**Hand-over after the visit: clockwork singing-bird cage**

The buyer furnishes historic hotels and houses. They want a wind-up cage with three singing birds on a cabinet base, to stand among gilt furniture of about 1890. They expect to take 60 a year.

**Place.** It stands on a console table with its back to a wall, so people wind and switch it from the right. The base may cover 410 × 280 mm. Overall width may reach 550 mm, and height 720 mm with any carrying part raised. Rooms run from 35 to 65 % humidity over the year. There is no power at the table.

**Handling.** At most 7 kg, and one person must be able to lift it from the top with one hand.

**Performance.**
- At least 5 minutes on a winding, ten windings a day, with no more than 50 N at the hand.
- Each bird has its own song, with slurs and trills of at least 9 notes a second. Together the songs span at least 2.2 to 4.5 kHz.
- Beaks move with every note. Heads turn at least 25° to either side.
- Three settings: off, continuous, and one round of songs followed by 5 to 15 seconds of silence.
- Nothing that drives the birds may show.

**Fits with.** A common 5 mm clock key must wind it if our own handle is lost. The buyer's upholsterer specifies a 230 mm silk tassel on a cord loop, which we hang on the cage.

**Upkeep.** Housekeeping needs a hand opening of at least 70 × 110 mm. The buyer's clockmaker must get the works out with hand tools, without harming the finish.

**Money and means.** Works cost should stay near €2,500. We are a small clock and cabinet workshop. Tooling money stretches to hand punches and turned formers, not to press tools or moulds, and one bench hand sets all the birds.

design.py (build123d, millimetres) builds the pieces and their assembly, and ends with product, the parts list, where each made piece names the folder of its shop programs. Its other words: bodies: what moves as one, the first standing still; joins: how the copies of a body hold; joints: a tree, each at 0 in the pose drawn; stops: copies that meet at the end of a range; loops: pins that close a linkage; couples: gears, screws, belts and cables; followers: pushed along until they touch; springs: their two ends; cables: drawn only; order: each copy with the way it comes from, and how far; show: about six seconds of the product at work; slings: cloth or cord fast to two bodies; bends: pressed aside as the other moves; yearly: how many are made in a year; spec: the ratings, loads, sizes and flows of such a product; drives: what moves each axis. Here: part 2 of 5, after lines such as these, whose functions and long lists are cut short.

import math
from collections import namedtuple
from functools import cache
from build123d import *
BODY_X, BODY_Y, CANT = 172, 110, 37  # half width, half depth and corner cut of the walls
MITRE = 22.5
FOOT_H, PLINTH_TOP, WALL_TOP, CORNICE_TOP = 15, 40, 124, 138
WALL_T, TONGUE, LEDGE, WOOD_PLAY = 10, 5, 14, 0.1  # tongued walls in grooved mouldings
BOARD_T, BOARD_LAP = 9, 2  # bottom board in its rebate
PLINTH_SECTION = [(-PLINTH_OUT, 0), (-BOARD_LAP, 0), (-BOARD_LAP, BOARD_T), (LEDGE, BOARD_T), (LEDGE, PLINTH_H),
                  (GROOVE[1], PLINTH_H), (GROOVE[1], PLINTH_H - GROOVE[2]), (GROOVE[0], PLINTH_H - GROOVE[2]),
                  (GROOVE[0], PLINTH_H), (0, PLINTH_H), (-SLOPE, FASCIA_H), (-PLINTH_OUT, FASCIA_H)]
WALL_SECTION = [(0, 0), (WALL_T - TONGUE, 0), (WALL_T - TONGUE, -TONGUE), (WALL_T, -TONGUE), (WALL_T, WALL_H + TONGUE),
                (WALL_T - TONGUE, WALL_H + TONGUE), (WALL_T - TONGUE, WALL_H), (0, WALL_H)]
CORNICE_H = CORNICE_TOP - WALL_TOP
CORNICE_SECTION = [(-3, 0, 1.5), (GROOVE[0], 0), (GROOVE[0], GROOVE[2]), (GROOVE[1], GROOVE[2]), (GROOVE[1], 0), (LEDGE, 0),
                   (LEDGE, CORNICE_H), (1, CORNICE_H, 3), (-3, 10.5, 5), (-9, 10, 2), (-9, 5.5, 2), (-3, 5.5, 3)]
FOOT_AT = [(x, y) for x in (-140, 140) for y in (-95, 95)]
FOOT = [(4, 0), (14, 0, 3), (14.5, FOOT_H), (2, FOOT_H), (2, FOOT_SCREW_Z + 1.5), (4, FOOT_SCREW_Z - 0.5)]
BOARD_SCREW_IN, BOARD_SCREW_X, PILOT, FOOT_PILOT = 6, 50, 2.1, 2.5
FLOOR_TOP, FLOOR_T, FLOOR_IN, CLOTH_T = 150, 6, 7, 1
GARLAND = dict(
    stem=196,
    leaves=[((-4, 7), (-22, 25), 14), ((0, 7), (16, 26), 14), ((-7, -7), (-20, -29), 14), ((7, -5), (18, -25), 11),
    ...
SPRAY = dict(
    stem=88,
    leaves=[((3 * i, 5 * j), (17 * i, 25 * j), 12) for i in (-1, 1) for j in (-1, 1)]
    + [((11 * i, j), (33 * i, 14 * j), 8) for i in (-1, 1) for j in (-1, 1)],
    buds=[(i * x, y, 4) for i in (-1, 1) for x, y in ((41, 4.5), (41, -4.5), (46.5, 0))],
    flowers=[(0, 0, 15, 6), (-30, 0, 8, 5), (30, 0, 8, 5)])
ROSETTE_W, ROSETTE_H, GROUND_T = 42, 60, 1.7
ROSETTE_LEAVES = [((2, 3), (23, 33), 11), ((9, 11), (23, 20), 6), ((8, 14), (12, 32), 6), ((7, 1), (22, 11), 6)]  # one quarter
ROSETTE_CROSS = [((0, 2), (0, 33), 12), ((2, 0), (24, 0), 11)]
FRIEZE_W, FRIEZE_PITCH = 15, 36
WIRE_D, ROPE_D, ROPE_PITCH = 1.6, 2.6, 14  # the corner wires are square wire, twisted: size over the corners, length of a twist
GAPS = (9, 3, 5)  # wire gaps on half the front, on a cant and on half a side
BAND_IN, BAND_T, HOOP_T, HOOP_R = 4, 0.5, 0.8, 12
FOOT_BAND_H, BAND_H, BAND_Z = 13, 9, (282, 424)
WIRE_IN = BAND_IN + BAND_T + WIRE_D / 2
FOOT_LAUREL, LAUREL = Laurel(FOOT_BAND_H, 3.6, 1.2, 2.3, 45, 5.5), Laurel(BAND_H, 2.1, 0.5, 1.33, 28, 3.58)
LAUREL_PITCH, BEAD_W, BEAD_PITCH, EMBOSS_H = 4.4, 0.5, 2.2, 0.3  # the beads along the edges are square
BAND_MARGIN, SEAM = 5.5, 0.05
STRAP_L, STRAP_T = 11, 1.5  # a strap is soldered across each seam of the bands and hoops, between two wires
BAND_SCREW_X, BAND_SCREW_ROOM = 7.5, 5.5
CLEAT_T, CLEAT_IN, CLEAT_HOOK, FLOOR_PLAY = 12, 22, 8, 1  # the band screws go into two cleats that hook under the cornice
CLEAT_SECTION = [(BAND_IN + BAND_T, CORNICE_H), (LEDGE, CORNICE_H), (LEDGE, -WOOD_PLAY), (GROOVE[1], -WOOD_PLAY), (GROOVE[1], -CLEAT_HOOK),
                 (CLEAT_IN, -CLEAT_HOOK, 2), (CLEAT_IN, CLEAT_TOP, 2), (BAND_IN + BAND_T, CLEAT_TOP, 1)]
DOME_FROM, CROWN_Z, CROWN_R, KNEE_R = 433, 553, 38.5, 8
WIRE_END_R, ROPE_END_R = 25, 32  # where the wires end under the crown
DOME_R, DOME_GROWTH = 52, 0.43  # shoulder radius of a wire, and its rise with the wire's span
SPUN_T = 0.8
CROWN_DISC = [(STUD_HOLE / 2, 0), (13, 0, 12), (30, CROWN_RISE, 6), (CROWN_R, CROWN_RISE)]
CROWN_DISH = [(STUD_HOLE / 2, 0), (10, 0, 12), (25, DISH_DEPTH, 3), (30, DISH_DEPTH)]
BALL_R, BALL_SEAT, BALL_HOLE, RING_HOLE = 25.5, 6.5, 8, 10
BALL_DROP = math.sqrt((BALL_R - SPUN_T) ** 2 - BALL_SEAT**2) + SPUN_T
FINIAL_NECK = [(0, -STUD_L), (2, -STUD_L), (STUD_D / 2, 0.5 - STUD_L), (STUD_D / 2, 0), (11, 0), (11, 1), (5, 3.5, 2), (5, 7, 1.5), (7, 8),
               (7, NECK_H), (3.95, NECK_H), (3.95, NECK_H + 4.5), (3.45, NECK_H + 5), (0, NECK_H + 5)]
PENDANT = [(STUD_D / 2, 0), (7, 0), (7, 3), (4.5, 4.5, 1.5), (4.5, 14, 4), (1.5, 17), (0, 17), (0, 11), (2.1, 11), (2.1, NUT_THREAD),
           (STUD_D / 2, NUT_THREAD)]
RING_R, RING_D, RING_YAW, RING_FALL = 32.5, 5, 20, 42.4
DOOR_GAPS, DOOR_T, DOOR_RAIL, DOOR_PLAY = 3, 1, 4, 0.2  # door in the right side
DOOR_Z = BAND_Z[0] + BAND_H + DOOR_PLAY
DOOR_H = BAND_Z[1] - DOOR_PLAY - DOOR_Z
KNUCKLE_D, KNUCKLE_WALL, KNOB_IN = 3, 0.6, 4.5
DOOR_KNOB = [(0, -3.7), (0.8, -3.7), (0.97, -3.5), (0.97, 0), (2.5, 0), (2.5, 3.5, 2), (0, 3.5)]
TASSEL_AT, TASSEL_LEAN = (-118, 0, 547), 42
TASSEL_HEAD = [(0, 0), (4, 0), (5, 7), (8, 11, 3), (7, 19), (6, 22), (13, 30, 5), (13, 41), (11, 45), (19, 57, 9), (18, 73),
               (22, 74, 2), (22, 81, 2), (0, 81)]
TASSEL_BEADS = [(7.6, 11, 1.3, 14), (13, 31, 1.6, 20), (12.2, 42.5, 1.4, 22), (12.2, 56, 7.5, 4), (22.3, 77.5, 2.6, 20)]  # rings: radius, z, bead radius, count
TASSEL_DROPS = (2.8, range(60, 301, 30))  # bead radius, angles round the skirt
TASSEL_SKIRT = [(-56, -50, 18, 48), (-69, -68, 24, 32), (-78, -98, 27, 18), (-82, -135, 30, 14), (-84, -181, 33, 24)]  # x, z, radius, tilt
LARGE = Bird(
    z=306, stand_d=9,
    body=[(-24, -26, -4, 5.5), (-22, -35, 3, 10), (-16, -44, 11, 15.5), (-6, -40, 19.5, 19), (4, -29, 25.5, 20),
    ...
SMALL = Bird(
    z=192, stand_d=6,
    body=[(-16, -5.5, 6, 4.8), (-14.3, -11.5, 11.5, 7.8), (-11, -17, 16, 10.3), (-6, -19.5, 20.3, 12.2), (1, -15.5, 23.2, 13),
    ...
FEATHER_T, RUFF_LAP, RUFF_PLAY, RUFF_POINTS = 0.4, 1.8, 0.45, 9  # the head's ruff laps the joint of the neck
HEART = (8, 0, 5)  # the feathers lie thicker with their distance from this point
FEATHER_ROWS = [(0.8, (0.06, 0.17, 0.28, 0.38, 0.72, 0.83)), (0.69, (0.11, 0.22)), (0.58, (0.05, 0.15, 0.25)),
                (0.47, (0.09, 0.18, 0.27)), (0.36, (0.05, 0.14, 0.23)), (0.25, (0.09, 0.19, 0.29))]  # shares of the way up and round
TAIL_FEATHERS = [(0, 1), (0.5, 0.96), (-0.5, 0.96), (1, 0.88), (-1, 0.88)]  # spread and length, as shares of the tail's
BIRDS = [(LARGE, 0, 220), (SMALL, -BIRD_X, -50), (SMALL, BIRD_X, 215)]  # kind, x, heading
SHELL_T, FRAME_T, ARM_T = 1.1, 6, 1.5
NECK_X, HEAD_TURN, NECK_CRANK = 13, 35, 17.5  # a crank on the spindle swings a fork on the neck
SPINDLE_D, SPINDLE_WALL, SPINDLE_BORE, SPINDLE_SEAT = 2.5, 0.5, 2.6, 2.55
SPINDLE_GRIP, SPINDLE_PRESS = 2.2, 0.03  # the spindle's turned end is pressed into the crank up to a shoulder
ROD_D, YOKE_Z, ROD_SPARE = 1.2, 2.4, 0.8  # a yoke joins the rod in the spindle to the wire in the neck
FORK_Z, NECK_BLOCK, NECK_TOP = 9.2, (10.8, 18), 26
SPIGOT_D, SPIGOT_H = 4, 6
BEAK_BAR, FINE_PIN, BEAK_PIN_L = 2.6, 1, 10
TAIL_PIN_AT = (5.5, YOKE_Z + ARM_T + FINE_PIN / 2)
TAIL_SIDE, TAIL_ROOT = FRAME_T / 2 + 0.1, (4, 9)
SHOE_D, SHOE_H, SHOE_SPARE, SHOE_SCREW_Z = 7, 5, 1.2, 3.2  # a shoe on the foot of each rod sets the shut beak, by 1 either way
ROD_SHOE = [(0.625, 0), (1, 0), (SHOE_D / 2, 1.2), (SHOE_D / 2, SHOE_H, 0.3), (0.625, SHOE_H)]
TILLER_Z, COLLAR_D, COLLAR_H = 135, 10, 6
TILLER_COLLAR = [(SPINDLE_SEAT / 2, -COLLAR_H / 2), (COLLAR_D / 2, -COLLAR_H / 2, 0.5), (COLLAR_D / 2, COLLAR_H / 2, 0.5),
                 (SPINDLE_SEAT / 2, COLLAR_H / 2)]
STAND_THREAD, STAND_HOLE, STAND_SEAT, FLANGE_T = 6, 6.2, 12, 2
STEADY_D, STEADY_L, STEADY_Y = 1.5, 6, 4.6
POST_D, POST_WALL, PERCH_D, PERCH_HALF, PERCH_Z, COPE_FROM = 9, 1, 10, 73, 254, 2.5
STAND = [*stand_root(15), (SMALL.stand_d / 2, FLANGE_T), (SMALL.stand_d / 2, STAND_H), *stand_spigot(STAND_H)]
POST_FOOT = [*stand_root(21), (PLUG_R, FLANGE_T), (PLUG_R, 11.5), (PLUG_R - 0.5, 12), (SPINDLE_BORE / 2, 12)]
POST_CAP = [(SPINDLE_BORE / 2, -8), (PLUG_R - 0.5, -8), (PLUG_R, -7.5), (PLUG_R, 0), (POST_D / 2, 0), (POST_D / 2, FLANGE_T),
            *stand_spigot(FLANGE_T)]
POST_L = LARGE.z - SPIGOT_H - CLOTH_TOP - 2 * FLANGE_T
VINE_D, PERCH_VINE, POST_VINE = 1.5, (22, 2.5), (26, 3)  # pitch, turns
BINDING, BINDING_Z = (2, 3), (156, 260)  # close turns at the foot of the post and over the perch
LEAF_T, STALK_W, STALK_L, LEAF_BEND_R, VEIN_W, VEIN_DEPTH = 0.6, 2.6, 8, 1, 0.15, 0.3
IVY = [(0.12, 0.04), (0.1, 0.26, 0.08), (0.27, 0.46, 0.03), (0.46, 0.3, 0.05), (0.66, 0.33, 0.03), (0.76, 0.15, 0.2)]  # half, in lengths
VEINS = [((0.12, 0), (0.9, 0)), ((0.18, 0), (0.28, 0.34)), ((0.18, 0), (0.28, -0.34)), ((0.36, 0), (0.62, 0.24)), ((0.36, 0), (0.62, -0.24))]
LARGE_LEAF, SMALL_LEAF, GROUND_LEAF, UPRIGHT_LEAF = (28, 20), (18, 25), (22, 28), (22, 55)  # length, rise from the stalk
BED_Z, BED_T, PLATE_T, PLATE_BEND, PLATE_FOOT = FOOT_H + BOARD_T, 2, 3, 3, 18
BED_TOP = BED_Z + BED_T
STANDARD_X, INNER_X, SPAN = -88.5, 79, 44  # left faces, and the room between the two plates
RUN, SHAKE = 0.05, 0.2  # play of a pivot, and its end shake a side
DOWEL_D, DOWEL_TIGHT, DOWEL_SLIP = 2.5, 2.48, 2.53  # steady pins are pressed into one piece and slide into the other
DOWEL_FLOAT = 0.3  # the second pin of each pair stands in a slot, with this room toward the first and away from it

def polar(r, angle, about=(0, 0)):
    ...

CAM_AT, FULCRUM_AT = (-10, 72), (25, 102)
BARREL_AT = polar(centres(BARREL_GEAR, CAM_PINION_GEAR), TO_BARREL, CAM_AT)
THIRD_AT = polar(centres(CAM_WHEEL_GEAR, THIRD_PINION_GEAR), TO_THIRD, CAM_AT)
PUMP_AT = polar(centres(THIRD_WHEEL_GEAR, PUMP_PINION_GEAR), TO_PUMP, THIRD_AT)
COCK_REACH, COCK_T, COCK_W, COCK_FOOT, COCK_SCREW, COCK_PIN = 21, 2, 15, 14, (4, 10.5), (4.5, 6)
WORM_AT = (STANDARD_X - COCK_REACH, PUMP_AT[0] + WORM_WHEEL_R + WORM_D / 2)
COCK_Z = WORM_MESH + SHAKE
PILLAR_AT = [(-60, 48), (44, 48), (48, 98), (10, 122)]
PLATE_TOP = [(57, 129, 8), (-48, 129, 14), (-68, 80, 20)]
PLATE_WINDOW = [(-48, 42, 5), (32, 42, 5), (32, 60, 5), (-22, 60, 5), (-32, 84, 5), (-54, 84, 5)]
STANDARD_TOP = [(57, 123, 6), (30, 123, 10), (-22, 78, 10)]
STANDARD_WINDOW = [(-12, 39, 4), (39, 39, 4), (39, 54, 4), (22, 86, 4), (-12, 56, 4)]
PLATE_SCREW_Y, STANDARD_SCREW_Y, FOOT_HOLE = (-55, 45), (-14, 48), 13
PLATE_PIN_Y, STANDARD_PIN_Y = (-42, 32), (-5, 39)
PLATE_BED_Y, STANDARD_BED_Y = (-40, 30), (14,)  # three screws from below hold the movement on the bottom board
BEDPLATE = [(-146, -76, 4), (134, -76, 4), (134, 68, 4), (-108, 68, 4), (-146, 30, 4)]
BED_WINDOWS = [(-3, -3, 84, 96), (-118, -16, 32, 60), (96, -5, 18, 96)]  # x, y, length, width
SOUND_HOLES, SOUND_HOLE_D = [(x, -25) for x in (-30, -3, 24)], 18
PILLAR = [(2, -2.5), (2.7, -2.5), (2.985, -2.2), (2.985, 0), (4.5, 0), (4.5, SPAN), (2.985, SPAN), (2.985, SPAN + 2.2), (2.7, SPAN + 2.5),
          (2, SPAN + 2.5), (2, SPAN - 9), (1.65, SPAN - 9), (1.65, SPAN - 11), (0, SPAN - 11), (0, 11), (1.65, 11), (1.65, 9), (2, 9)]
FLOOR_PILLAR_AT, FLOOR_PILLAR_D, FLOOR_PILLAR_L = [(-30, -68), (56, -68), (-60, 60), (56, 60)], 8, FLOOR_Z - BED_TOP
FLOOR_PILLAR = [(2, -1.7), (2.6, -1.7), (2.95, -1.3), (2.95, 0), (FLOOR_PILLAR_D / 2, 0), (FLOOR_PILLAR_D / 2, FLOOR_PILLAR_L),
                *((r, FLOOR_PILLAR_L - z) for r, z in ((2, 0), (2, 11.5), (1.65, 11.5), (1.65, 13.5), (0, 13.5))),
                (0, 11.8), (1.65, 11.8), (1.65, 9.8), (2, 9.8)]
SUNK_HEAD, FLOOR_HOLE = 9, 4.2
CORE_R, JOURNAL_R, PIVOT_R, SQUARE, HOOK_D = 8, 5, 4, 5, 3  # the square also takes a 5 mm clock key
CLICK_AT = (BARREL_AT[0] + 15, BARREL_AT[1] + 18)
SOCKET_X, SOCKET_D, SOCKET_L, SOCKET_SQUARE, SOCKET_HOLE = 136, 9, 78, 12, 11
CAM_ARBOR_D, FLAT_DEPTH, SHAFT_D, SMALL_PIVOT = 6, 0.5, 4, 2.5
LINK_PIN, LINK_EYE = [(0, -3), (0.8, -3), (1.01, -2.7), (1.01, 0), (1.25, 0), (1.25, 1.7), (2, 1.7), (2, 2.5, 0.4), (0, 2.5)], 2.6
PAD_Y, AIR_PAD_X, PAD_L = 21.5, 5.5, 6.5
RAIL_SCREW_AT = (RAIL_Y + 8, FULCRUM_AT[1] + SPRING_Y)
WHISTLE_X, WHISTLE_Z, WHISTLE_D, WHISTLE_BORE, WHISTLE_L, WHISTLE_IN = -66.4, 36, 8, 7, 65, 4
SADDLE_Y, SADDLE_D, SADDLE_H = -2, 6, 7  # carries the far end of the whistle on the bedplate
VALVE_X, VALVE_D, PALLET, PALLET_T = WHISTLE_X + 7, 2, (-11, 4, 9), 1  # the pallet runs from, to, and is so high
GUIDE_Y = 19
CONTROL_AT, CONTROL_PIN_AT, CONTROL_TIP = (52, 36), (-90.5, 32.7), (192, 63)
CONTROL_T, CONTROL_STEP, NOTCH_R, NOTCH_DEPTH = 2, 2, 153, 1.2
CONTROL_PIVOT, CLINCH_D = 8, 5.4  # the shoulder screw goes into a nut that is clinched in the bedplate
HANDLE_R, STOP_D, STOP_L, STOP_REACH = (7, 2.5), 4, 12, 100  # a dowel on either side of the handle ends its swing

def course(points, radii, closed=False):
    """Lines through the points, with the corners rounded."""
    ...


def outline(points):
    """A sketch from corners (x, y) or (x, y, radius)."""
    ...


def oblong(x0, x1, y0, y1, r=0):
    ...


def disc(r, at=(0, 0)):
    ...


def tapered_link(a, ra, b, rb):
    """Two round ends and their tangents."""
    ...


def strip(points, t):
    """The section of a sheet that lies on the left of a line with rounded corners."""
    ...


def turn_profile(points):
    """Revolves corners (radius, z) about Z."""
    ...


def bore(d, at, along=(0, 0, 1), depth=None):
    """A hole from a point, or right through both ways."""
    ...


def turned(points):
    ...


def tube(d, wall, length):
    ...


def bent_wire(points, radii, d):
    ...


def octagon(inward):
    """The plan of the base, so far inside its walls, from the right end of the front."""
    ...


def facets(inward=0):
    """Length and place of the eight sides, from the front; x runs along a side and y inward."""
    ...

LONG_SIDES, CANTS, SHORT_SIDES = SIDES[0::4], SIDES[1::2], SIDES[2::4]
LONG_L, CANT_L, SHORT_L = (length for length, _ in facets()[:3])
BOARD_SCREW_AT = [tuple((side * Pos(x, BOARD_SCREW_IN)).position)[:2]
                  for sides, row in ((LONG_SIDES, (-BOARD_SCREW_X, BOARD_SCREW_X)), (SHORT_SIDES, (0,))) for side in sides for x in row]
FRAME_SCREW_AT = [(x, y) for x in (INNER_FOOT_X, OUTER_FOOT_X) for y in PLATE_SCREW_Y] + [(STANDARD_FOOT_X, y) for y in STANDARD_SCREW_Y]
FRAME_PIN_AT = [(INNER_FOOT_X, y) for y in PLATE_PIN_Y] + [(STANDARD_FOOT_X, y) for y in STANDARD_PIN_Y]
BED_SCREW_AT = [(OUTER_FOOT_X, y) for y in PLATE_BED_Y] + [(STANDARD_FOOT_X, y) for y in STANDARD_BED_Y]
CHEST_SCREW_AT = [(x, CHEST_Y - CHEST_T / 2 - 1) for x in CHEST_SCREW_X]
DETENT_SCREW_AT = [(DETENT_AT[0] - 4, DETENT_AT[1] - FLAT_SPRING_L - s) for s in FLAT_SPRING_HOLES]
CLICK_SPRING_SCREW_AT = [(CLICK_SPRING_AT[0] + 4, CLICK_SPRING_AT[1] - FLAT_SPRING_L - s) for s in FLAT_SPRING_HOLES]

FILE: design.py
COCK_SCREW_AT, COCK_PIN_AT = ([(WORM_AT[1] + i * y, PUMP_AT[1] + j * (COCK_Z + z)) for j in (1, -1) for i in (1, -1)] for y, z in (COCK_SCREW, COCK_PIN))
CONTROL_SLOT = [tuple(Vector(*CONTROL_AT) + (Vector(*CONTROL_PIN_AT) - Vector(*CONTROL_AT)).rotate(Axis.Z, s * CONTROL_STEP))[:2] for s in (1, -1)]
HANDLE = Vector(*CONTROL_TIP) - Vector(*CONTROL_AT)
STOP_SIDE = HANDLE_R[0] + (HANDLE_R[1] - HANDLE_R[0]) * STOP_REACH / HANDLE.length + STOP_D / 2
CONTROL_STOP_AT = [tuple(Vector(*CONTROL_AT) + Vector(STOP_REACH, side).rotate(Axis.Z, math.degrees(math.atan2(HANDLE.Y, HANDLE.X)) - turn))[:2]
                   for side, turn in ((STOP_SIDE, -CONTROL_STEP), (-STOP_SIDE, CONTROL_STEP))]


# ---------------------------------------------------------------- Base
def mitred(section, length):
    """Extrudes a section along a side and mitres its ends."""
    slant = 30 * math.tan(math.radians(MITRE))
    extrude(Plane.YZ * outline(section), length, both=True)
    plan = outline([(-length / 2 - slant, -30), (length / 2 + slant, -30), (length / 2 - slant, 30), (slant - length / 2, 30)])
    extrude(plan, 200, both=True, mode=Mode.INTERSECT)


def moulding(section, length, pilots=(), pilot=PILOT):
    with BuildPart() as piece:
        mitred(section, length)
        for x, y in pilots:
            bore(pilot, (x, y, BOARD_T), depth=7.5)
    return piece.part


def make_long_plinth():
    return moulding(PLINTH_SECTION, LONG_L, [(x, BOARD_SCREW_IN) for x in (-BOARD_SCREW_X, BOARD_SCREW_X)])


def make_short_plinth():
    return moulding(PLINTH_SECTION, SHORT_L, [(0, BOARD_SCREW_IN)])


def make_corner_plinth():
    """Drilled for a foot at either end, so that it serves all four corners."""
    foot = (CANTS[1].inverse() * Pos(*FOOT_AT[3])).position
    return moulding(PLINTH_SECTION, CANT_L, [(foot.X, foot.Y), (-foot.X, foot.Y)], FOOT_PILOT)


def make_long_cornice():
    return moulding(CORNICE_SECTION, LONG_L)


def make_short_cornice():
    return moulding(CORNICE_SECTION, SHORT_L)


def make_corner_cornice():
    return moulding(CORNICE_SECTION, CANT_L)


def make_long_wall():
    return moulding(WALL_SECTION, LONG_L)


def make_left_wall():
    return moulding(WALL_SECTION, SHORT_L)


def make_corner_wall():
    return moulding(WALL_SECTION, CANT_L)


def make_right_wall():
    with BuildPart() as piece:
        mitred(WALL_SECTION, SHORT_L)
        bore(SOCKET_HOLE, (BARREL_AT[0], 0, BARREL_AT[1] - PLINTH_TOP), (0, 1, 0))
    return piece.part


def control_slot(r):
    return tapered_link(CONTROL_SLOT[0], r, CONTROL_SLOT[1], r)


def make_bottom_board():
    screw_heads = [*FRAME_SCREW_AT, *CHEST_SCREW_AT, *FLOOR_PILLAR_AT, (WHISTLE_X, SADDLE_Y)]
    with BuildPart() as piece:
        extrude(outline(octagon(2 * WOOD_PLAY - BOARD_LAP)), BOARD_T)
        for d, places in ((SOUND_HOLE_D, SOUND_HOLES), (10, screw_heads), (4, FOOT_AT), (3.2, BOARD_SCREW_AT), (4.5, BED_SCREW_AT),
                          (CONTROL_PIVOT + 1, [CONTROL_AT]), (STOP_D + 0.1, CONTROL_STOP_AT), (PILOT, DETENT_SCREW_AT)):
            for at in places:
                bore(d, at)
        with Locations(*BOARD_SCREW_AT):
            Cone(3, 1.5, 1.5, align=(Align.CENTER, Align.CENTER, Align.MIN), mode=Mode.SUBTRACT)
        extrude(control_slot(3.5), BOARD_T, mode=Mode.SUBTRACT)
    return piece.part


def floor_plan():
    """An octagon inside the wires, notched for the cleats."""
    corners, y, half = [(*p, HOOP_R) for p in octagon(FLOOR_IN)], BODY_Y - FLOOR_IN, CLEAT_T / 2 + FLOOR_PLAY
    notch = CLEAT_IN + 2 * FLOOR_PLAY - BODY_Y
    front = [(BAND_SCREW_X - half, -y, 1), (BAND_SCREW_X - half, notch, 3.2), (BAND_SCREW_X + half, notch, 3.2), (BAND_SCREW_X + half, -y, 1)]
    return outline([*front, *corners[:4], *((-x, -y, r) for x, y, r in front), *corners[4:]])


def make_floor():
    with BuildPart() as piece:
        extrude(floor_plan(), FLOOR_T)
        for _, x, _ in BIRDS:
            bore(STAND_HOLE, (x, 0))
            bore(STEADY_D + RUN, (x, STEADY_Y))
        with Locations(*((*at, FLOOR_T) for at in FLOOR_PILLAR_AT)):
            CounterSinkHole(FLOOR_HOLE / 2, SUNK_HEAD / 2, counter_sink_angle=90)
    return piece.part


def make_cage_cleat():
    with BuildPart() as piece:
        extrude(Plane.YZ * outline(CLEAT_SECTION), CLEAT_T / 2, both=True)
        bore(PILOT, (0, BAND_IN, CORNICE_H + FOOT_BAND_H / 2), (0, 1, 0), 13)
    return piece.part


def make_floor_cloth():
    with BuildPart() as piece:
        extrude(outline([(*p, HOOP_R) for p in octagon(FLOOR_IN)]), CLOTH_T)
        for _, x, _ in BIRDS:
            bore(STAND_SEAT + 1, (x, 0))
    return piece.part


def make_foot():
    return turned(FOOT)


# The ornaments are carved apart, gilt and glued on; their leaves and petals have no fine veins
@cache
def cushion(r, h):
    """A round boss of radius r and height h."""
    ball = (r * r + h * h) / (2 * h)
    return Pos(0, 0, h - ball) * Solid.make_sphere(ball, angle1=math.degrees(math.asin(1 - h / ball)))


@cache
def lancet(length, width, h):
    """A pointed leaf along x with a raised midrib."""
    aside, sunk = (length**2 - width**2) / (4 * width), (length**2 / 4 - h * h) / (2 * h)
    ball = math.hypot(aside, sunk + h)
    flanks = [Pos(0, s * aside, -sunk) * Rot(0, 90, 0) * Solid.make_sphere(ball) for s in (1, -1)]
    return (Solid.make_box(2 * length, 2 * width, 2 * h, Plane((-length, -width, 0))) & flanks[0] & flanks[1]).solid()


def carved_leaf(foot, point, width, rise=0.33):
    way = math.degrees(math.atan2(point[1] - foot[1], point[0] - foot[0]))
    return Pos((foot[0] + point[0]) / 2, (foot[1] + point[1]) / 2) * Rot(0, 0, way) * lancet(math.dist(foot, point), width, rise * width)


def festoon(stem, leaves, buds, flowers):
    with BuildPart() as piece:
        extrude(Plane.YZ * outline([(-3.1, 0), (3.1, 0), (1.3, 2.1), (-1.3, 2.1)]), stem / 2, both=True)
        add([carved_leaf(*leaf) for leaf in leaves])
        add([Pos(x, y) * cushion(r, 0.75 * r) for x, y, r in buds])
        for x, y, r, petals in flowers:
            high = 0.7 + 0.25 * r
            add([Pos(*polar(0.6 * r, 10 + 360 * k / petals, (x, y))) * cushion(0.41 * r, high) for k in range(petals)])
            heart = [(0, 0), (0.31 * r + 0.45 * high, 0), (0.31 * r, high + 0.8), (0.22 * r, high + 0.8), (0.12 * r, high - 0.2), (0, high - 0.2)]
            add(Pos(x, y) * Solid.revolve(Plane.XZ * outline(heart), 360, Axis.Z))
    return piece.part


def make_garland():
    return festoon(**GARLAND)


def make_side_spray():
    return festoon(**SPRAY)


def make_rosette():
    quarters = [((i * a[0], j * a[1]), (i * b[0], j * b[1]), w) for a, b, w in ROSETTE_LEAVES for i in (1, -1) for j in (1, -1)]
    cross = [((i * a[0], i * a[1]), (i * b[0], i * b[1]), w) for a, b, w in ROSETTE_CROSS for i in (1, -1)]
    with BuildPart() as piece:
        extrude(oblong(-ROSETTE_W / 2, ROSETTE_W / 2, -ROSETTE_H / 2, ROSETTE_H / 2, 3), GROUND_T)
        add([carved_leaf(a, b, w, 0.2 + 2.1 / w) for a, b, w in quarters + cross])
        turn_profile([(0, 0), (8, 0), (7, 4.5, 1.2), (0, 4.5)])
        add(Pos(0, 0, 4.5) * cushion(4.2, 2.2))
    return piece.part


def frieze_motifs(length):
    count = max(round(length / FRIEZE_PITCH), 2)
    return count, length / count


def frieze(length):
    """Leaf-and-dart moulding for the plinth's slope; y runs up the slope."""
    count, pitch = frieze_motifs(length)
    half, splay = FRIEZE_W / 2, FRIEZE_W * math.tan(math.radians(MITRE)) / math.sqrt(2)
    with BuildPart() as motif:
        revolve(Plane.XZ * outline([(4, 0), (6.6, 0), (5.9, 1.4), (4.7, 1.4)]), Axis.Z, 290)
    arch = Rot(0, 0, -55) * motif.part
    leaves = [carved_leaf((0, 3.5), (0, -7), 4.4, 0.4), *(carved_leaf((s * 0.33 * pitch, 7), (s * (0.16 * pitch + 4), -7), 0.13 * pitch,
                                                                      0.4) for s in (1, -1))]
    with BuildPart() as piece:
        extrude(outline([(-length / 2 - splay, -half), (length / 2 + splay, -half), (length / 2, half), (-length / 2, half)]), GROUND_T)
        add([Pos((k + 0.5) * pitch - length / 2, 0, GROUND_T) * form for k in range(count) for form in (arch, *leaves)]
            + [Pos(k * pitch - length / 2, 0, GROUND_T) * carved_leaf((0, 7), (0, -7), 4.4, 0.4) for k in range(1, count)])
    return piece.part


def make_long_frieze():
    return frieze(LONG_L)


def make_short_frieze():
    return frieze(SHORT_L)


def make_corner_frieze():
    return frieze(CANT_L)


# ---------------------------------------------------------------- Cage
# The wires are laid in the grooves of a dome former, bound to the hoops and soldered there; the hoops stay plain strip.
QUARTER = sum(GAPS)
CORNER_WIRES = (GAPS[0], GAPS[0] + GAPS[1])


def wire_ends(k):
    """Foot and crown end, in plan, of wire k: 0 stands in the middle of the front, the last in the middle of the right side."""
    if k in CORNER_WIRES:
        return octagon(BAND_IN + BAND_T + ROPE_D / 2)[CORNER_WIRES.index(k)], polar(ROPE_END_R, 90 * k / QUARTER - 90)
    a, b = octagon(WIRE_IN)[:2]
    runs = zip([(0, a[1]), a, b], [a, b, (b[0], 0)], GAPS)
    feet = [(p[0] + (q[0] - p[0]) * i / n, p[1] + (q[1] - p[1]) * i / n) for p, q, n in runs for i in range(n)] + [(b[0], 0)]
    return feet[k], polar(WIRE_END_R, 90 * k / QUARTER - 90)


def wire_course(k, start=CORNICE_TOP):
    """Corners and bend radii of wire k: upright, over the shoulder, up the dome and level under the crown."""
    d, end = (ROPE_D, ROPE_END_R) if k in CORNER_WIRES else (WIRE_D, WIRE_END_R)
    span, top = math.dist(*wire_ends(k)), CROWN_Z + (WIRE_D - d) / 2
    knee = span - (CROWN_R - end)
    r = round(DOME_R + DOME_GROWTH * knee)
    to_knee = (knee - r, top - DOME_FROM)
    bend = math.pi - math.atan2(to_knee[1], to_knee[0]) - math.acos(r / math.hypot(*to_knee))
    return [(0, 0, 0), (0, 0, DOME_FROM + r * math.tan(bend / 2) - start), (knee, 0, top - start), (span, 0, top - start)], [r, KNEE_R], d


def wire_places(k, door=False, start=CORNICE_TOP):
    """Places of wire k round the cage: those that the door cuts, or the others."""
    (x, y), (cx, cy) = wire_ends(k)
    mirrors = [(i, j) for i in ((1, -1) if k else (1,)) for j in ((-1, 1) if k < QUARTER else (1,))]
    return [Pos(i * x, j * y, start) * Rot(0, 0, math.degrees(math.atan2(j * (cy - y), i * (cx - x))))
            for i, j in mirrors if door == (i > 0 and k > QUARTER - DOOR_GAPS)]


def make_cage_wire(k):
    return bent_wire(*wire_course(k))


def make_dome_wire(k):
    return bent_wire(*wire_course(k, BAND_Z[1]))


def make_sill_wire():
    return tube(WIRE_D, 0, BAND_Z[0] + BAND_H - CORNICE_TOP)


def make_rope_wire(k):
    """Sold twisted and soft; it takes its curve by hand, as it is laid on the former."""
    points, radii, d = wire_course(k)
    path = course(points, [0, *radii, 0])
    steps = 12 * round(path.length / ROPE_PITCH)
    square = Wire.make_polygon([polar(d / 2, 90 * i) for i in range(4)])
    rims = [Plane(path @ (i / steps), x_dir=(0, 1, 0), z_dir=path % (i / steps)) * Rot(0, 0, 30 * i) * square for i in range(steps + 1)]
    with BuildPart() as piece:
        add(Solid.make_loft(rims, ruled=True), clean=False)
    return piece.part


FRONT_PITCH, SIDE_PITCH = wire_ends(1)[0][0], -wire_ends(QUARTER - 1)[0][1]


def half_ring(inward, r, seam, corners):
    """The outer face of half a band or hoop, from a seam to the one opposite."""
    points = [Vector(*seam), *(Vector(*octagon(inward)[k]) for k in corners), -Vector(*seam)]
    first, last = (tuple(a + (b - a).normalized() * SEAM)[:2] for a, b in (points[:2], points[:-3:-1]))
    return [first, *((p.X, p.Y, r) for p in points[1:-1]), last]


def evenly(x0, x1, pitch):
    count = int((x1 - x0) / pitch) + 1
    return [(x0 + x1) / 2 + (i - (count - 1) / 2) * pitch for i in range(count)]


def band_pattern(laurel):
    """For the five sides of a half band: the side, its laurel leaves (x, y, lean) and the beads along its edges (x, y)."""
    pattern = []
    for k in (6, 7, 0, 1, 2):
        half = facets(BAND_IN)[k][0] / 2 - BAND_MARGIN
        x0, x1 = (SIDE_PITCH / 2 + 3 if k == 6 else -half), (SIDE_PITCH / 2 - 3 if k == 2 else half)
        row = [x for x in evenly(x0, x1, LAUREL_PITCH) if not (laurel is FOOT_LAUREL and k == 0 and abs(x - BAND_SCREW_X) < BAND_SCREW_ROOM)]
        pattern.append((k, [(x, s * laurel.row, -s * laurel.lean) for s in (1, -1) for x in row],
                        [(x, s * laurel.bead_row) for s in (1, -1) for x in evenly(x0, x1, BEAD_PITCH)]))
    return pattern


def emboss(length, width):
    ends = ((width - length) / 2, 0), ((length - width) / 2, 0)
    rims = [Pos(0, 0, z) * tapered_link(ends[0], r, ends[1], r).outer_wire() for z, r in ((0, width / 2 + EMBOSS_H), (EMBOSS_H, width / 2))]
    return Solid.make_loft(rims, ruled=True)


def band(laurel):
    """The front half; its seams lie midway between two wires of the sides."""
    foot, top = BEAD_W + 2 * EMBOSS_H, BEAD_W + EMBOSS_H
    bead = Rot(90, 0, 0) * Pos(-foot / 2, 0, -foot / 2) * Solid.make_wedge(foot, EMBOSS_H, foot, EMBOSS_H, EMBOSS_H, top, top)
    leaf, forms = emboss(laurel.leaf_l, laurel.leaf_w), []
    for k, leaves, beads in band_pattern(laurel):
        face = facets(BAND_IN)[k][1] * Pos(0, 0, laurel.height / 2) * Rot(90, 0, 0)
        forms += [(face * Pos(x, y) * Rot(0, 0, lean), leaf) for x, y, lean in leaves] + [(face * Pos(x, y), bead) for x, y in beads]
    with BuildPart() as piece:
        extrude(strip(half_ring(BAND_IN, ROPE_D / 2 + BAND_T, (BAND_IN - BODY_X, -SIDE_PITCH / 2), (6, 7, 0, 1)), BAND_T), laurel.height)
        if laurel is FOOT_LAUREL:
            bore(3.2, (BAND_SCREW_X, 0, laurel.height / 2), (0, 1, 0))
        add([place * form for place, form in forms], clean=False)
        add([place * Pos(0, 0, -BAND_T) * form for place, form in forms], mode=Mode.SUBTRACT, clean=False)
    return piece.part


def make_foot_band():
    return band(FOOT_LAUREL)


def make_band():
    return band(LAUREL)


def make_hoop():
    """The right half; its seams lie at the front and the back, where the band is whole."""
    inward = WIRE_IN + WIRE_D / 2
    with BuildPart() as piece:
        extrude(strip(half_ring(inward, HOOP_R, (FRONT_PITCH / 2, inward - BODY_Y), (0, 1, 2, 3)), HOOP_T), BAND_H)
    return piece.part


def make_seam_strap():
    with BuildPart() as piece:
        extrude(oblong(-STRAP_L / 2, STRAP_L / 2, 0, BAND_H, 0.5), STRAP_T)
    return piece.part


def spun(mandrel):
    with BuildPart() as piece:
        revolve(Plane.XZ * strip(mandrel[::-1], SPUN_T), Axis.Z)
    return piece.part


def make_crown_disc():
    return spun(CROWN_DISC)


def make_crown_dish():
    return spun(CROWN_DISH)


def ball_half(seated):
    """A bowl below z = 0, notched for the ring; the lower one has a flat seat for the neck."""
    with BuildPart() as piece:
        for r, drop, mode in ((BALL_R, BALL_DROP, Mode.ADD), (BALL_R - SPUN_T, BALL_DROP - SPUN_T, Mode.SUBTRACT)):
            add(Rot(0, 0, 90) * Solid.make_sphere(r, angle1=-math.degrees(math.asin(drop / r)) if seated else -90, angle2=0), mode=mode)
        bore(RING_HOLE, (0, 0, 0), (1, 0, 0))
        if seated:
            bore(BALL_HOLE, (0, 0))
    return piece.part


def make_lower_ball():
    return ball_half(True)


def make_upper_ball():
    return ball_half(False)


def make_finial_neck():
    return turned(FINIAL_NECK)


def make_pendant_nut():
    return turned(PENDANT)


def make_ring():
    with BuildPart() as piece:
        Torus(RING_R, RING_D / 2)
    return piece.part


DOOR_W = 2 * DOOR_GAPS * SIDE_PITCH
DOOR_AT = (BODY_X - WIRE_IN, DOOR_W / 2)
KNOB_AT = (KNOB_IN - DOOR_W / 2, DOOR_Z + DOOR_H / 2)


def make_door_frame():
    """From the hinge wire toward the front; its free edge shuts on the next whole wire."""
    edge = -math.sqrt(KNUCKLE_D**2 - WIRE_D**2) / 2
    with BuildPart() as piece:
        extrude(outline([(edge, 1), (edge, DOOR_H - 1), (-DOOR_W - 1, DOOR_H - 1, 1.5), (-DOOR_W - 1, 1, 1.5)]), DOOR_T)
        extrude(oblong(DOOR_RAIL - DOOR_W - 1, edge - DOOR_RAIL, 1 + DOOR_RAIL, DOOR_H - 1 - DOOR_RAIL, 1), DOOR_T, mode=Mode.SUBTRACT)
        extrude(disc(4, (KNOB_IN - DOOR_W, DOOR_H / 2)), DOOR_T)
        bore(2.1, (KNOB_IN - DOOR_W, DOOR_H / 2))
    return piece.part


def make_door_knuckle():
    return tube(KNUCKLE_D, KNUCKLE_WALL, DOOR_H)


def make_door_bar():
    return tube(WIRE_D, 0, DOOR_H - 2)


def make_door_knob():
    return turned(DOOR_KNOB)


def make_door_button():
    with BuildPart() as piece:
        extrude(oblong(-6.5, 6.5, -2.2, 2.2, 2), 1)
        bore(2, (0, 0))
    return piece.part


def make_door_washer():
    """Felt, squeezed between frame and button."""
    return tube(6, 1.9, 2)


def make_tassel():
    """Hangs from its origin over the dome's shoulder; rings of beads go round its head, and drops lie on its skirt."""
    places = [Pos(x, 0, z) * Rot(0, tilt, 0) for x, z, _, tilt in TASSEL_SKIRT]
    rims = [place * Wire.make_polygon([polar(row[2] * (1 - 0.13 * (k % 2)), 5 * k) for k in range(72)]) for place, row in zip(places, TASSEL_SKIRT)]
    lean, (drop_r, drops) = Rot(0, -90 - TASSEL_LEAN, 0), TASSEL_DROPS
    with BuildPart() as piece:
        add(lean * Solid.revolve(Plane.XZ * outline(TASSEL_HEAD), 360, Axis.Z))
        add([lean * Rot(0, 0, 360 * (k + 0.5) / count) * Pos(r, 0, z) * Rot(0, 90, 0) * Solid.make_sphere(bead)
             for r, z, bead, count in TASSEL_BEADS for k in range(count)], clean=False)
        add(Solid.make_loft(rims), clean=False)
        add([places[1] * Rot(0, 0, angle) * Pos(TASSEL_SKIRT[1][2], 0) * Rot(0, 90, 0) * Solid.make_sphere(drop_r) for angle in drops], clean=False)
    return piece.part


# ---------------------------------------------------------------- Perch and foliage
def flanged_stand(profile):
    with BuildPart() as piece:
        turn_profile(profile)
        bore(STEADY_D + RUN, (0, STEADY_Y, FLANGE_T - 0.5), (0, 0, -1), STEADY_L)
    return piece.part


def make_post_foot():
    return flanged_stand(POST_FOOT)


def make_post():
    return tube(POST_D, POST_WALL, POST_L)


def make_post_cap():
    return turned(POST_CAP)


def make_stand():
    return flanged_stand(STAND)


def make_perch_arm():
    """Coped to the post, whose axis is x."""
    with BuildPart() as piece:
        extrude(Plane.XY.offset(COPE_FROM) * disc(PERCH_D / 2), PERCH_HALF - COPE_FROM)
        bore(PERCH_D - 2 * POST_WALL, (0, 0))
        bore(POST_D + 0.1, (0, 0, 0), (1, 0, 0))
    return piece.part


def vine_radius(round_d):
    return (round_d + VINE_D) / 2 + 0.03


def vine(round_d, pitch, turns):
    halves = [Pos(0, 0, k * pitch / 2) * Rot(0, 0, 180 * k) * Edge.make_helix(pitch, pitch / 2, vine_radius(round_d))
              for k in range(round(2 * turns))]
    with BuildPart() as piece:
        sweep(Plane(halves[0] @ 0, z_dir=halves[0] % 0) * disc(VINE_D / 2), Wire(halves), is_frenet=True)
    return piece.part


def make_perch_vine():
    return vine(PERCH_D, *PERCH_VINE)


def make_post_vine():
    return vine(POST_D, *POST_VINE)


def make_post_binding():
    return vine(POST_D, *BINDING)


def ivy_leaf(length, rise, foot=False):
    """The stalk lies on z = 0 about the origin, with a foot if it stands on the floor; the blade rises toward +x."""
    hinge = Pos(STALK_L / 2, 0, LEAF_T + LEAF_BEND_R)
    blade = hinge * Rot(0, -rise, 0) * Pos(0, 0, -LEAF_T - LEAF_BEND_R)
    half = [(0, STALK_W / 2), (IVY[0][0] * length, STALK_W / 2), *(tuple(v * length for v in p) for p in IVY[1:])]
    stalk = Plane.YZ.offset(STALK_L / 2) * oblong(-STALK_W / 2, STALK_W / 2, 0, LEAF_T)
    with BuildPart() as piece:
        extrude(stalk, -STALK_L)
        if foot:
            extrude(oblong(-STALK_L / 2, STALK_L / 2 - 1, -3.5, 3.5, 2), LEAF_T)
        revolve(stalk, Axis(hinge.position, (0, -1, 0)), rise)
        extrude(blade * outline([*half, (length, 0, 0.4), *((p[0], -p[1], *p[2:]) for p in half[::-1])]), LEAF_T)
        for a, b in VEINS:
            vein = tapered_link((a[0] * length, a[1] * length), VEIN_W / 2, (b[0] * length, b[1] * length), VEIN_W / 2)
            extrude(blade * Pos(0, 0, LEAF_T) * vein, -VEIN_DEPTH, mode=Mode.SUBTRACT)
    return piece.part


def make_large_ivy():
    return ivy_leaf(*LARGE_LEAF)


def make_small_ivy():
    return ivy_leaf(*SMALL_LEAF)


def make_ground_ivy():
    return ivy_leaf(*GROUND_LEAF, foot=True)


def make_upright_ivy():
    return ivy_leaf(*UPRIGHT_LEAF, foot=True)


def make_bead(d):
    with BuildPart() as piece:
        Sphere(d / 2)
    return piece.part


# ---------------------------------------------------------------- Birds
def oval(z, back, front, width, half=False):
    """A level section of a bird, or its left half."""
    spot = lambda t: Vector((back + front) / 2 + (front - back) / 2 * math.cos(math.radians(t)), width * math.sin(math.radians(t)), z)
    if half:
        tangents = [(0, s * width * math.radians(15), 0) for s in (1, -1)]
        return Wire([Edge.make_spline([spot(t) for t in range(0, 181, 15)], tangents, parameters=list(range(13)), scale=False),
                     Edge.make_line(spot(180), spot(0))])
    return Wire([Edge.make_spline([spot(t - 135) for t in range(0, 360, 30)], periodic=True, parameters=list(range(13)))])


def inside(rows, t=SHELL_T):
    """The rows of a surface that lies so far inside."""
    room = []
    for k, row in enumerate(rows):
        a, b = rows[max(k - 1, 0)], rows[min(k + 1, len(rows) - 1)]
        room.append((row[0], *(row[i] + s * t * math.hypot(1, (b[i] - a[i]) / (b[0] - a[0])) for i, s in ((1, 1), (2, -1), (3, -1)))))
    return room


def wing_section(z, back, front, out, half):
    """Five flight feathers, each lapping the next."""
    quills = [(1, 0), (0.75, 0.75), (0.4, 1), (0.37, 0.85), (0.02, 1.08), (-0.01, 0.88), (-0.36, 1), (-0.39, 0.78), (-0.7, 0.78),
              (-0.72, 0.55), (-1, 0.3), (-1, -0.3), (0, -1)]
    reach = (front - back) / 2
    return Wire.make_polygon([((back + front) / 2 + reach * s, out + half * t + 0.16 * reach * s - 0.1 * reach * s * s, z) for s, t in quills])


def tail_place(bird):
    """At the tail's pivot, with -x along the tail."""
    return Pos(bird.tail_at[0], 0, bird.tail_at[1]) * Rot(0, -bird.tail_droop, 0)


def breast_feathers(bird, skin):
    """Staggered rows of feather tips on the breast, belly and nape."""
    r, feathers = bird.body[3][3] / 8.5, []
    tip = Solid.extrude(Pos(0, 0, 0.16 * r) * outline([(-r, -0.8 * r), (1.1 * r, -r, 0.85 * r), (1.1 * r, r, 0.85 * r), (-r, 0.8 * r)]), (0, 0, -2))
    for up, row in FEATHER_ROWS:
        for round_ in row:
            at = skin.position_at(round_, up)
            out, down = skin.normal_at(at), skin.position_at(round_, up - 0.01) - at
            feathers.append(Location(Plane(at, down - out * down.dot(out), out)) * Rot(0, -7, 0) * tip)
    return feathers


def half_loft(rows):
    return Solid.make_loft([oval(*row, half=True) for row in rows])


def open_body(bird):
    """Ways for the stand and the tail."""
    slot = outline([(0, 2.2), (-30, 2.6), (-30, -4.6), (0, -2.6)])
    bore(bird.stand_d + 0.2, (0, 0, -SPIGOT_H), (0, 0, -1), 30)
    extrude(tail_place(bird) * (Plane.XZ.offset(1) * slot), -6.5, mode=Mode.SUBTRACT, clean=False)


@cache
def left_shell(large):
    bird = LARGE if large else SMALL
    rows = inside(bird.body)[1:]
    rows[0], rows[-1] = (rows[0][0] + 2, *rows[0][1:]), (rows[-1][0] + 0.2, *rows[-1][1:])
    with BuildPart() as room:
        add(Solid.make_loft([oval(*row) for row in rows]))
        bore(4.5, (NECK_X - 1, FRAME_T / 2, sum(NECK_BLOCK) / 2), (0, 1, 0), 30)  # the boss that is glued to the frame
    with BuildPart() as piece:
        add(half_loft(bird.body))
        open_body(bird)
        add(room.part, mode=Mode.SUBTRACT, clean=False)
    return piece.part

@cache
def left_plumage(large):
    """Body and wing feathers, as they lie when glued on the shell."""
    bird = LARGE if large else SMALL
    core = half_loft(bird.body)
    with BuildPart() as piece:
        scale(core, 1 + FEATHER_T / bird.body[4][3], about=HEART)
        feathers = breast_feathers(bird, piece.faces().sort_by(SortBy.AREA)[-1])
        extrude(Plane.XY.offset(bird.body[-1][0]) * disc(50), 5, mode=Mode.SUBTRACT, clean=False)
        open_body(bird)
        add([Pos(0, FEATHER_T) * Solid.make_loft([wing_section(*row) for row in bird.wing]), *feathers], clean=False)
        add(core, mode=Mode.SUBTRACT, clean=False)
    return piece.part


def right_half(left):
    with BuildPart() as piece:
        mirror(left, Plane.XZ)
    return piece.part


def make_large_left_shell():
    return left_shell(True)


def make_large_right_shell():
    return right_half(left_shell(True))


def make_small_left_shell():
    return left_shell(False)


def make_small_right_shell():
    return right_half(left_shell(False))


def make_large_left_plumage():
    return left_plumage(True)


def make_large_right_plumage():
    return right_half(left_plumage(True))


def make_small_left_plumage():
    return left_plumage(False)


def make_small_right_plumage():
    return right_half(left_plumage(False))


def eye_places(bird):
    """Centres of the eyes, with z looking out."""
    z, back, front, width = bird.head[3]
    x, y = polar(1, 52)
    return [Location(Plane(((back + front) / 2 + (front - back) / 2 * x, s * width * y, z),
                           z_dir=(x, s * y, 0.4))) * Pos(0, 0, -0.2 * bird.eye_d) for s in (1, -1)]


def beak_pivot(bird):
    return (bird.beak_pivot, 0, bird.gape - BEAK_BAR / 2)


def mandible(bird, z, side, short=0):
    """Half a cone along x, above or below z."""
    profile = outline([(bird.beak_root, 0), (bird.beak_tip - short, 0), (bird.beak_tip - short, 0.7), (bird.beak_root, bird.beak_r)])
    return Pos(0, 0, z) * Solid.revolve(profile, 180, Axis((0, 0, 0), (side, 0, 0)))


def head(bird):
    """About the neck's axis: a hollow skull with a slotted keel, which carries the beak and sits on the neck."""
    rows = inside(bird.head)[:-2]
    rows[0] = (rows[0][0] - 0.2, *rows[0][1:])
    back, chin = bird.beak_back - 0.6, bird.gape - BEAK_BAR - 0.5
    roof = bird.gape + 0.46 * (bird.beak_pivot - back)
    with BuildPart() as room:
        add(Solid.make_loft([oval(*row) for row in rows]))
        extrude(oblong(-20, 20, -bird.beak_w / 2 - 1.8, bird.beak_w / 2 + 1.8), 60, mode=Mode.SUBTRACT)
        extrude(oblong(1, 20, -20, 20), 60, mode=Mode.SUBTRACT)
    with BuildPart() as piece:
        add(Solid.make_loft([oval(*row) for row in bird.head]))
        add(room.part, mode=Mode.SUBTRACT)
        extrude(Plane.XY.offset(NECK_BLOCK[1] + 0.05) * disc(2.6), bird.head[0][0] - NECK_BLOCK[1] + 0.5)
        extrude(Plane.XY.offset(bird.gape + 0.3) * oblong(bird.beak_root - 1.4, 30, -bird.beak_r - 0.4, bird.beak_r + 0.4),
                -1.9 * bird.beak_r - 0.65, mode=Mode.SUBTRACT)
        add(mandible(bird, bird.gape + 0.2, 1))
        slot = outline([(back, chin), (bird.beak_pivot - 1, chin), (bird.beak_root - 0.5, chin - 0.9),
                        (bird.beak_root - 0.5, bird.gape + 0.8), (back + 2.5, roof), (back, roof - 2.5)])
        extrude(Plane.XZ * slot, bird.beak_w / 2 + 0.25, both=True, mode=Mode.SUBTRACT)
        bore(SPINDLE_BORE, (0, 0, 0), depth=NECK_TOP)
        bore(2, (0, 0, 0), depth=bird.gape)
        bore(FINE_PIN + 0.1, Vector(*beak_pivot(bird)) + Vector(0, -BEAK_PIN_L / 2, 0), (0, 1, 0), 30)
        for eye in eye_places(bird):
            r = bird.eye_d / 2 + 0.05
            add(eye * Solid.revolve(Plane.XZ * outline([(0, -r), (r, -r, 0.9 * r), (r, 3), (0, 3)]), 360, Axis.Z), mode=Mode.SUBTRACT)
    return piece.part


def make_large_head():
    return head(LARGE)


def make_small_head():
    return head(SMALL)


@cache
def left_hood(large):
    """The feathers of half a head, about the neck's axis; their pointed ruff hangs clear of the shoulders."""
    bird = LARGE if large else SMALL
    low, top = inside(bird.body, -FEATHER_T - RUFF_PLAY)[-2:]
    z, back, front, width = (b + (a - b) * RUFF_LAP / (top[0] - low[0]) for a, b in zip(low, top))
    hem = (z, back - NECK_X, front - NECK_X, width + RUFF_PLAY)
    collar = (bird.head[0][0], top[1] - NECK_X, top[2] - NECK_X, top[3])
    rows = inside([hem, (collar[0] + FEATHER_T, *collar[1:]), *bird.head[2 - large:]], -FEATHER_T)
    rows[-1] = (rows[-1][0] + FEATHER_T, *bird.head[-1][1:])
    half = 0.45 * math.pi * width / RUFF_POINTS
    with BuildPart() as piece:
        add(half_loft(rows))
        for k in range(RUFF_POINTS):
            notch = Plane.YZ.offset(width - 2) * outline([(-half, z - 0.1), (half, z - 0.1), (0, z + 0.8 * RUFF_LAP)])
            extrude(Rot(0, 0, 180 * (k + 0.5) / RUFF_POINTS) * notch, 5, mode=Mode.SUBTRACT, clean=False)
        add(Solid.make_loft([oval(*hem), oval(*collar)]), mode=Mode.SUBTRACT, clean=False)
        add(Solid.make_loft([oval(*row) for row in bird.head]), mode=Mode.SUBTRACT, clean=False)
        side, chin = bird.beak_r + 0.3, bird.gape - 1.9 * bird.beak_r - 0.2
        mouth = outline([(-side, chin, 1), (side, chin, 1), *((s * side, bird.gape + side, 0.9 * side) for s in (1, -1))])
        extrude(Plane.YZ * mouth, 30, mode=Mode.SUBTRACT, clean=False)
        add(eye_places(bird)[0] * Solid.make_cylinder(bird.eye_d / 2 + 0.2, 6, Plane.XY.offset(-2)), mode=Mode.SUBTRACT, clean=False)
    return piece.part


def make_large_left_hood():
    return left_hood(True)


def make_large_right_hood():
    return right_half(left_hood(True))


def make_small_left_hood():
    return left_hood(False)


def make_small_right_hood():
    return right_half(left_hood(False))


def beak(bird):
    """The lower beak; its heavy inner end rests on the beak wire and shuts it."""
    bar = [(bird.beak_back, -BEAK_BAR), (bird.beak_pivot + 1.2, -BEAK_BAR), (bird.beak_root + 0.5, -1.7), (bird.beak_root + 0.5, 0),
           (bird.beak_back, 0, 0.8)]
    with BuildPart() as piece:
        extrude(Pos(0, 0, bird.gape) * (Plane.XZ * outline(bar)), bird.beak_w / 2, both=True)
        add(mandible(bird, bird.gape, -1, 0.7))
        bore(FINE_PIN + 0.2, beak_pivot(bird), (0, 1, 0))
    return piece.part


def make_large_beak():
    return beak(LARGE)


def make_small_beak():
    return beak(SMALL)


def tail(bird):
    """Five feathers with split vanes; their bound quills are glued to the tail arm."""
    w, reach = bird.tail_w / 5, bird.tail_l - TAIL_ROOT[1]
    vane = [(0, 0.4), (0.45, 0.85), (0.84, 1), (0.78, 0.4), (0.93, 0.7)]
    with BuildPart() as piece:
        extrude(Plane.YZ.offset(-TAIL_ROOT[0]) * oblong(-TAIL_SIDE, TAIL_SIDE, -1.3, 1.3, 0.3), TAIL_ROOT[0] - TAIL_ROOT[1] - 1)
        for spread, share in TAIL_FEATHERS:
            edge = [(-t * share * reach, half * w) for t, half in vane]
            place = Pos(-TAIL_ROOT[1], 1.8 * spread, 0.45 - 0.9 * abs(spread)) * Rot(0, 0, -math.degrees(spread * (1.5 * w - 1.8) / (0.75 * reach)))
            extrude(place * outline([*edge, (-share * reach, 0), *((x, -y) for x, y in edge[::-1])]), 0.3, both=True)
    return piece.part


def make_large_tail():
    return tail(LARGE)


def make_small_tail():
    return tail(SMALL)


def frame_plan(bird):
    x, z = bird.tail_at
    front = NECK_X + 2.6
    horn = [(-6, -1.5, 2), (x - 2.6, z + 2.6, 2), (x - 2.6, z - 2.6, 2), (x + 2.4, z - 2.6, 2), (-5, -SPIGOT_H)]
    return outline([(3.4, -SPIGOT_H), (3.4, -0.3), (-3.2, -0.3, 1.6), (-3.2, 6, 2), (1, 9.6, 2), (7, NECK_BLOCK[0], 2), (front, NECK_BLOCK[0]),
                    (front, NECK_BLOCK[1]), (10, NECK_BLOCK[1]), (-0.5, 12, 3), (-6, 7, 3), *horn])


def bird_frame(bird):
    """The body plate: soldered on the stand, it carries the neck and the tail's pivot."""
    with BuildPart() as piece:
        extrude(Plane.XZ * frame_plan(bird), FRAME_T / 2, both=True)
        bore(SPIGOT_D, (0, 0, 0), (0, 0, -1), 10)
        bore(SPINDLE_BORE, (NECK_X, 0))
        bore(2, (bird.tail_at[0], 0, bird.tail_at[1]), (0, 1, 0))
    return piece.part


def make_large_frame():
    return bird_frame(LARGE)


def make_small_frame():
    return bird_frame(SMALL)


def tail_arm(bird):
    """Its weighted front end rests on the yoke, by a cross pin."""
    with BuildPart() as piece:
        extrude(tapered_link(bird.tail_at, 2.5, (TAIL_PIN_AT[0] + 0.5, TAIL_PIN_AT[1] + 1.5), 3.6), ARM_T)
        extrude(tapered_link(bird.tail_at, 2, polar(TAIL_ROOT[1] - 1.3, 180 + bird.tail_droop, bird.tail_at), 1.3), ARM_T)
        bore(LINK_EYE, bird.tail_at)
        bore(FINE_PIN + 0.05, TAIL_PIN_AT)
    return piece.part


def make_large_tail_arm():
    return tail_arm(LARGE)


def make_small_tail_arm():
    return tail_arm(SMALL)


def rod_length(bird):
    """From its shoe on the beak lever's pad, up the spindle and through the yoke."""
    return bird.z + YOKE_Z + ARM_T + ROD_SPARE - FULCRUM_AT[1] - PAD_Y - SHOE_SPARE


def make_rod_shoe():
    with BuildPart() as piece:
        turn_profile(ROD_SHOE)
        bore(2, (0, 0, SHOE_SCREW_Z), (0, -1, 0), SHOE_D)
    return piece.part


def make_large_rod():
    return tube(ROD_D, 0, rod_length(LARGE))


def make_small_rod():
    return tube(ROD_D, 0, rod_length(SMALL))


def make_large_beak_wire():
    return tube(ROD_D, 0, LARGE.gape - BEAK_BAR - YOKE_Z)


def make_small_beak_wire():
    return tube(ROD_D, 0, SMALL.gape - BEAK_BAR - YOKE_Z)


def make_rod_yoke():
    with BuildPart() as piece:
        extrude(tapered_link((0, 0), 1.6, (NECK_X, 0), 1.6), ARM_T)
        for x in (0, NECK_X):
            bore(ROD_D + RUN, (x, 0))
    return piece.part


def spindle_profile(bird):
    r, seat, shoulder = SPINDLE_D / 2, (SPINDLE_GRIP + SPINDLE_PRESS) / 2, bird.z - TILLER_Z + COLLAR_H / 2
    top = shoulder + ARM_T
    return [(r - SPINDLE_WALL, 0), (r, 0), (r, shoulder), (seat, shoulder), (seat, top - 0.2), (seat - 0.1, top), (r - SPINDLE_WALL, top)]


def make_large_spindle():
    return turned(spindle_profile(LARGE))


def make_small_spindle():
    return turned(spindle_profile(SMALL))


def make_neck():
    return tube(SPINDLE_D, SPINDLE_WALL, NECK_TOP - FORK_Z)


def make_neck_crank():
    """Its pin is soldered in on the bench and the spindle is pressed in, so that no solder comes near a bearing."""
    with BuildPart() as piece:
        extrude(tapered_link((0, 0), 2.2, (NECK_CRANK, 0), 1.6), ARM_T)
        bore(SPINDLE_GRIP, (0, 0))
        bore(1.55, (NECK_CRANK, 0))
    return piece.part


def make_neck_fork():
    with BuildPart() as piece:
        extrude(outline([(-2.3, -2.3, 2.2), (6.6, -2.1, 0.6), (6.6, 2.1, 0.6), (-2.3, 2.3, 2.2)]), ARM_T)
        extrude(tapered_link((4.1, 0), 0.88, (8, 0), 0.88), ARM_T, mode=Mode.SUBTRACT)
        bore(SPINDLE_SEAT, (0, 0))
    return piece.part


def make_tiller_collar():
    with BuildPart() as piece:
        turn_profile(TILLER_COLLAR)
        bore(2.05, (2, 0, 0), (1, 0, 0), COLLAR_D)
        bore(3, (0, 0, 0), (0, 1, 0), COLLAR_D)
    return piece.part


# ---------------------------------------------------------------- Frame of the movement
def make_bedplate():
    with BuildPart() as piece:
        extrude(outline(BEDPLATE), BED_T)
        for x, y, length, width in BED_WINDOWS:
            extrude(oblong(x - length / 2, x + length / 2, y - width / 2, y + width / 2, 6), BED_T, mode=Mode.SUBTRACT)
        extrude(control_slot(2), BED_T, mode=Mode.SUBTRACT)
        for d, places in ((CLINCH_D, [CONTROL_AT]), (3.4, [*FRAME_SCREW_AT, *CHEST_SCREW_AT, (WHISTLE_X, SADDLE_Y)]), (4.5, BED_SCREW_AT),
                          (6, FLOOR_PILLAR_AT), (DOWEL_TIGHT, FRAME_PIN_AT), (3, [(VALVE_X, GUIDE_Y)])):
            for at in places:
                bore(d, at)
    return piece.part


def steady_seats(first, second, along, depth):
    """A round hole for the first steady pin, and for the second a slot that points at it."""
    bore(DOWEL_SLIP, first, along, depth)
    slot = tapered_link((-DOWEL_FLOAT, 0), DOWEL_SLIP / 2, (DOWEL_FLOAT, 0), DOWEL_SLIP / 2)
    extrude(Plane(second, Vector(*second) - Vector(*first), along) * slot, depth, mode=Mode.SUBTRACT)


def footed_plate(top, window, side, foot_holes, holes, pin_row=()):
    """An upright plate with its foot bent toward +z or -z. Its y is the height over the table."""
    front, back, knee = top[-1][0], top[0][0], BED_TOP + PLATE_T + PLATE_BEND + 1
    heel = PLATE_T * (side < 0)
    foot = strip([(BED_TOP, heel + side * PLATE_FOOT), (BED_TOP, heel, PLATE_T + PLATE_BEND), (knee, heel)][::side], PLATE_T)
    with BuildPart() as piece:
        extrude(outline([(front, knee), (back, knee), *top]), PLATE_T)
        extrude(Plane.YZ.offset(front) * foot, back - front)
        if window:
            extrude(outline(window), PLATE_T, mode=Mode.SUBTRACT)
        for d, places in holes:
            for at in places:
                bore(d, at)
        for d, row in foot_holes:
            for y in row:
                bore(d, (y, BED_TOP, heel + side * FOOT_HOLE), (0, 1, 0), PLATE_T)
        if pin_row:
            steady_seats(*((y, BED_TOP, heel + side * FOOT_HOLE) for y in pin_row), (0, 1, 0), PLATE_T)
    return piece.part


TRAIN_HOLES = [(2 * PIVOT_R, [BARREL_AT]), (CAM_ARBOR_D + RUN, [CAM_AT]), (SMALL_PIVOT, [THIRD_AT]), (6, PILLAR_AT)]


def make_inner_plate():
    """The pump rod passes clear: it runs in the outer plate and the standard only."""
    holes = [*TRAIN_HOLES, (SHAFT_D + RUN, [FULCRUM_AT]), (SHAFT_D + 1, [PUMP_AT]), (3.4, [RAIL_SCREW_AT])]
    return footed_plate(PLATE_TOP, PLATE_WINDOW, -1, [(3, PLATE_SCREW_Y)], holes, PLATE_PIN_Y)


def make_outer_plate():
    holes = [*TRAIN_HOLES, (SMALL_PIVOT, [PUMP_AT]), (4, [CLICK_AT]), (3, CLICK_SPRING_SCREW_AT)]
    return footed_plate(PLATE_TOP, None, -1, [(3, PLATE_SCREW_Y), (4, PLATE_BED_Y)], holes)


def make_standard():
    holes = [(CAM_ARBOR_D + 2 * RUN, [CAM_AT]), (SHAFT_D + RUN, [PUMP_AT]), (SHAFT_D + 2 * RUN, [FULCRUM_AT]), (3.4, [RAIL_SCREW_AT]),
             (3, COCK_SCREW_AT), (DOWEL_TIGHT, COCK_PIN_AT)]
    return footed_plate(STANDARD_TOP, STANDARD_WINDOW, 1, [(3, STANDARD_SCREW_Y), (4, STANDARD_BED_Y)], holes, STANDARD_PIN_Y)


def make_pillar():
    return turned(PILLAR)


def make_floor_pillar():
    return turned(FLOOR_PILLAR)


RAIL_X = STANDARD_X + PLATE_T
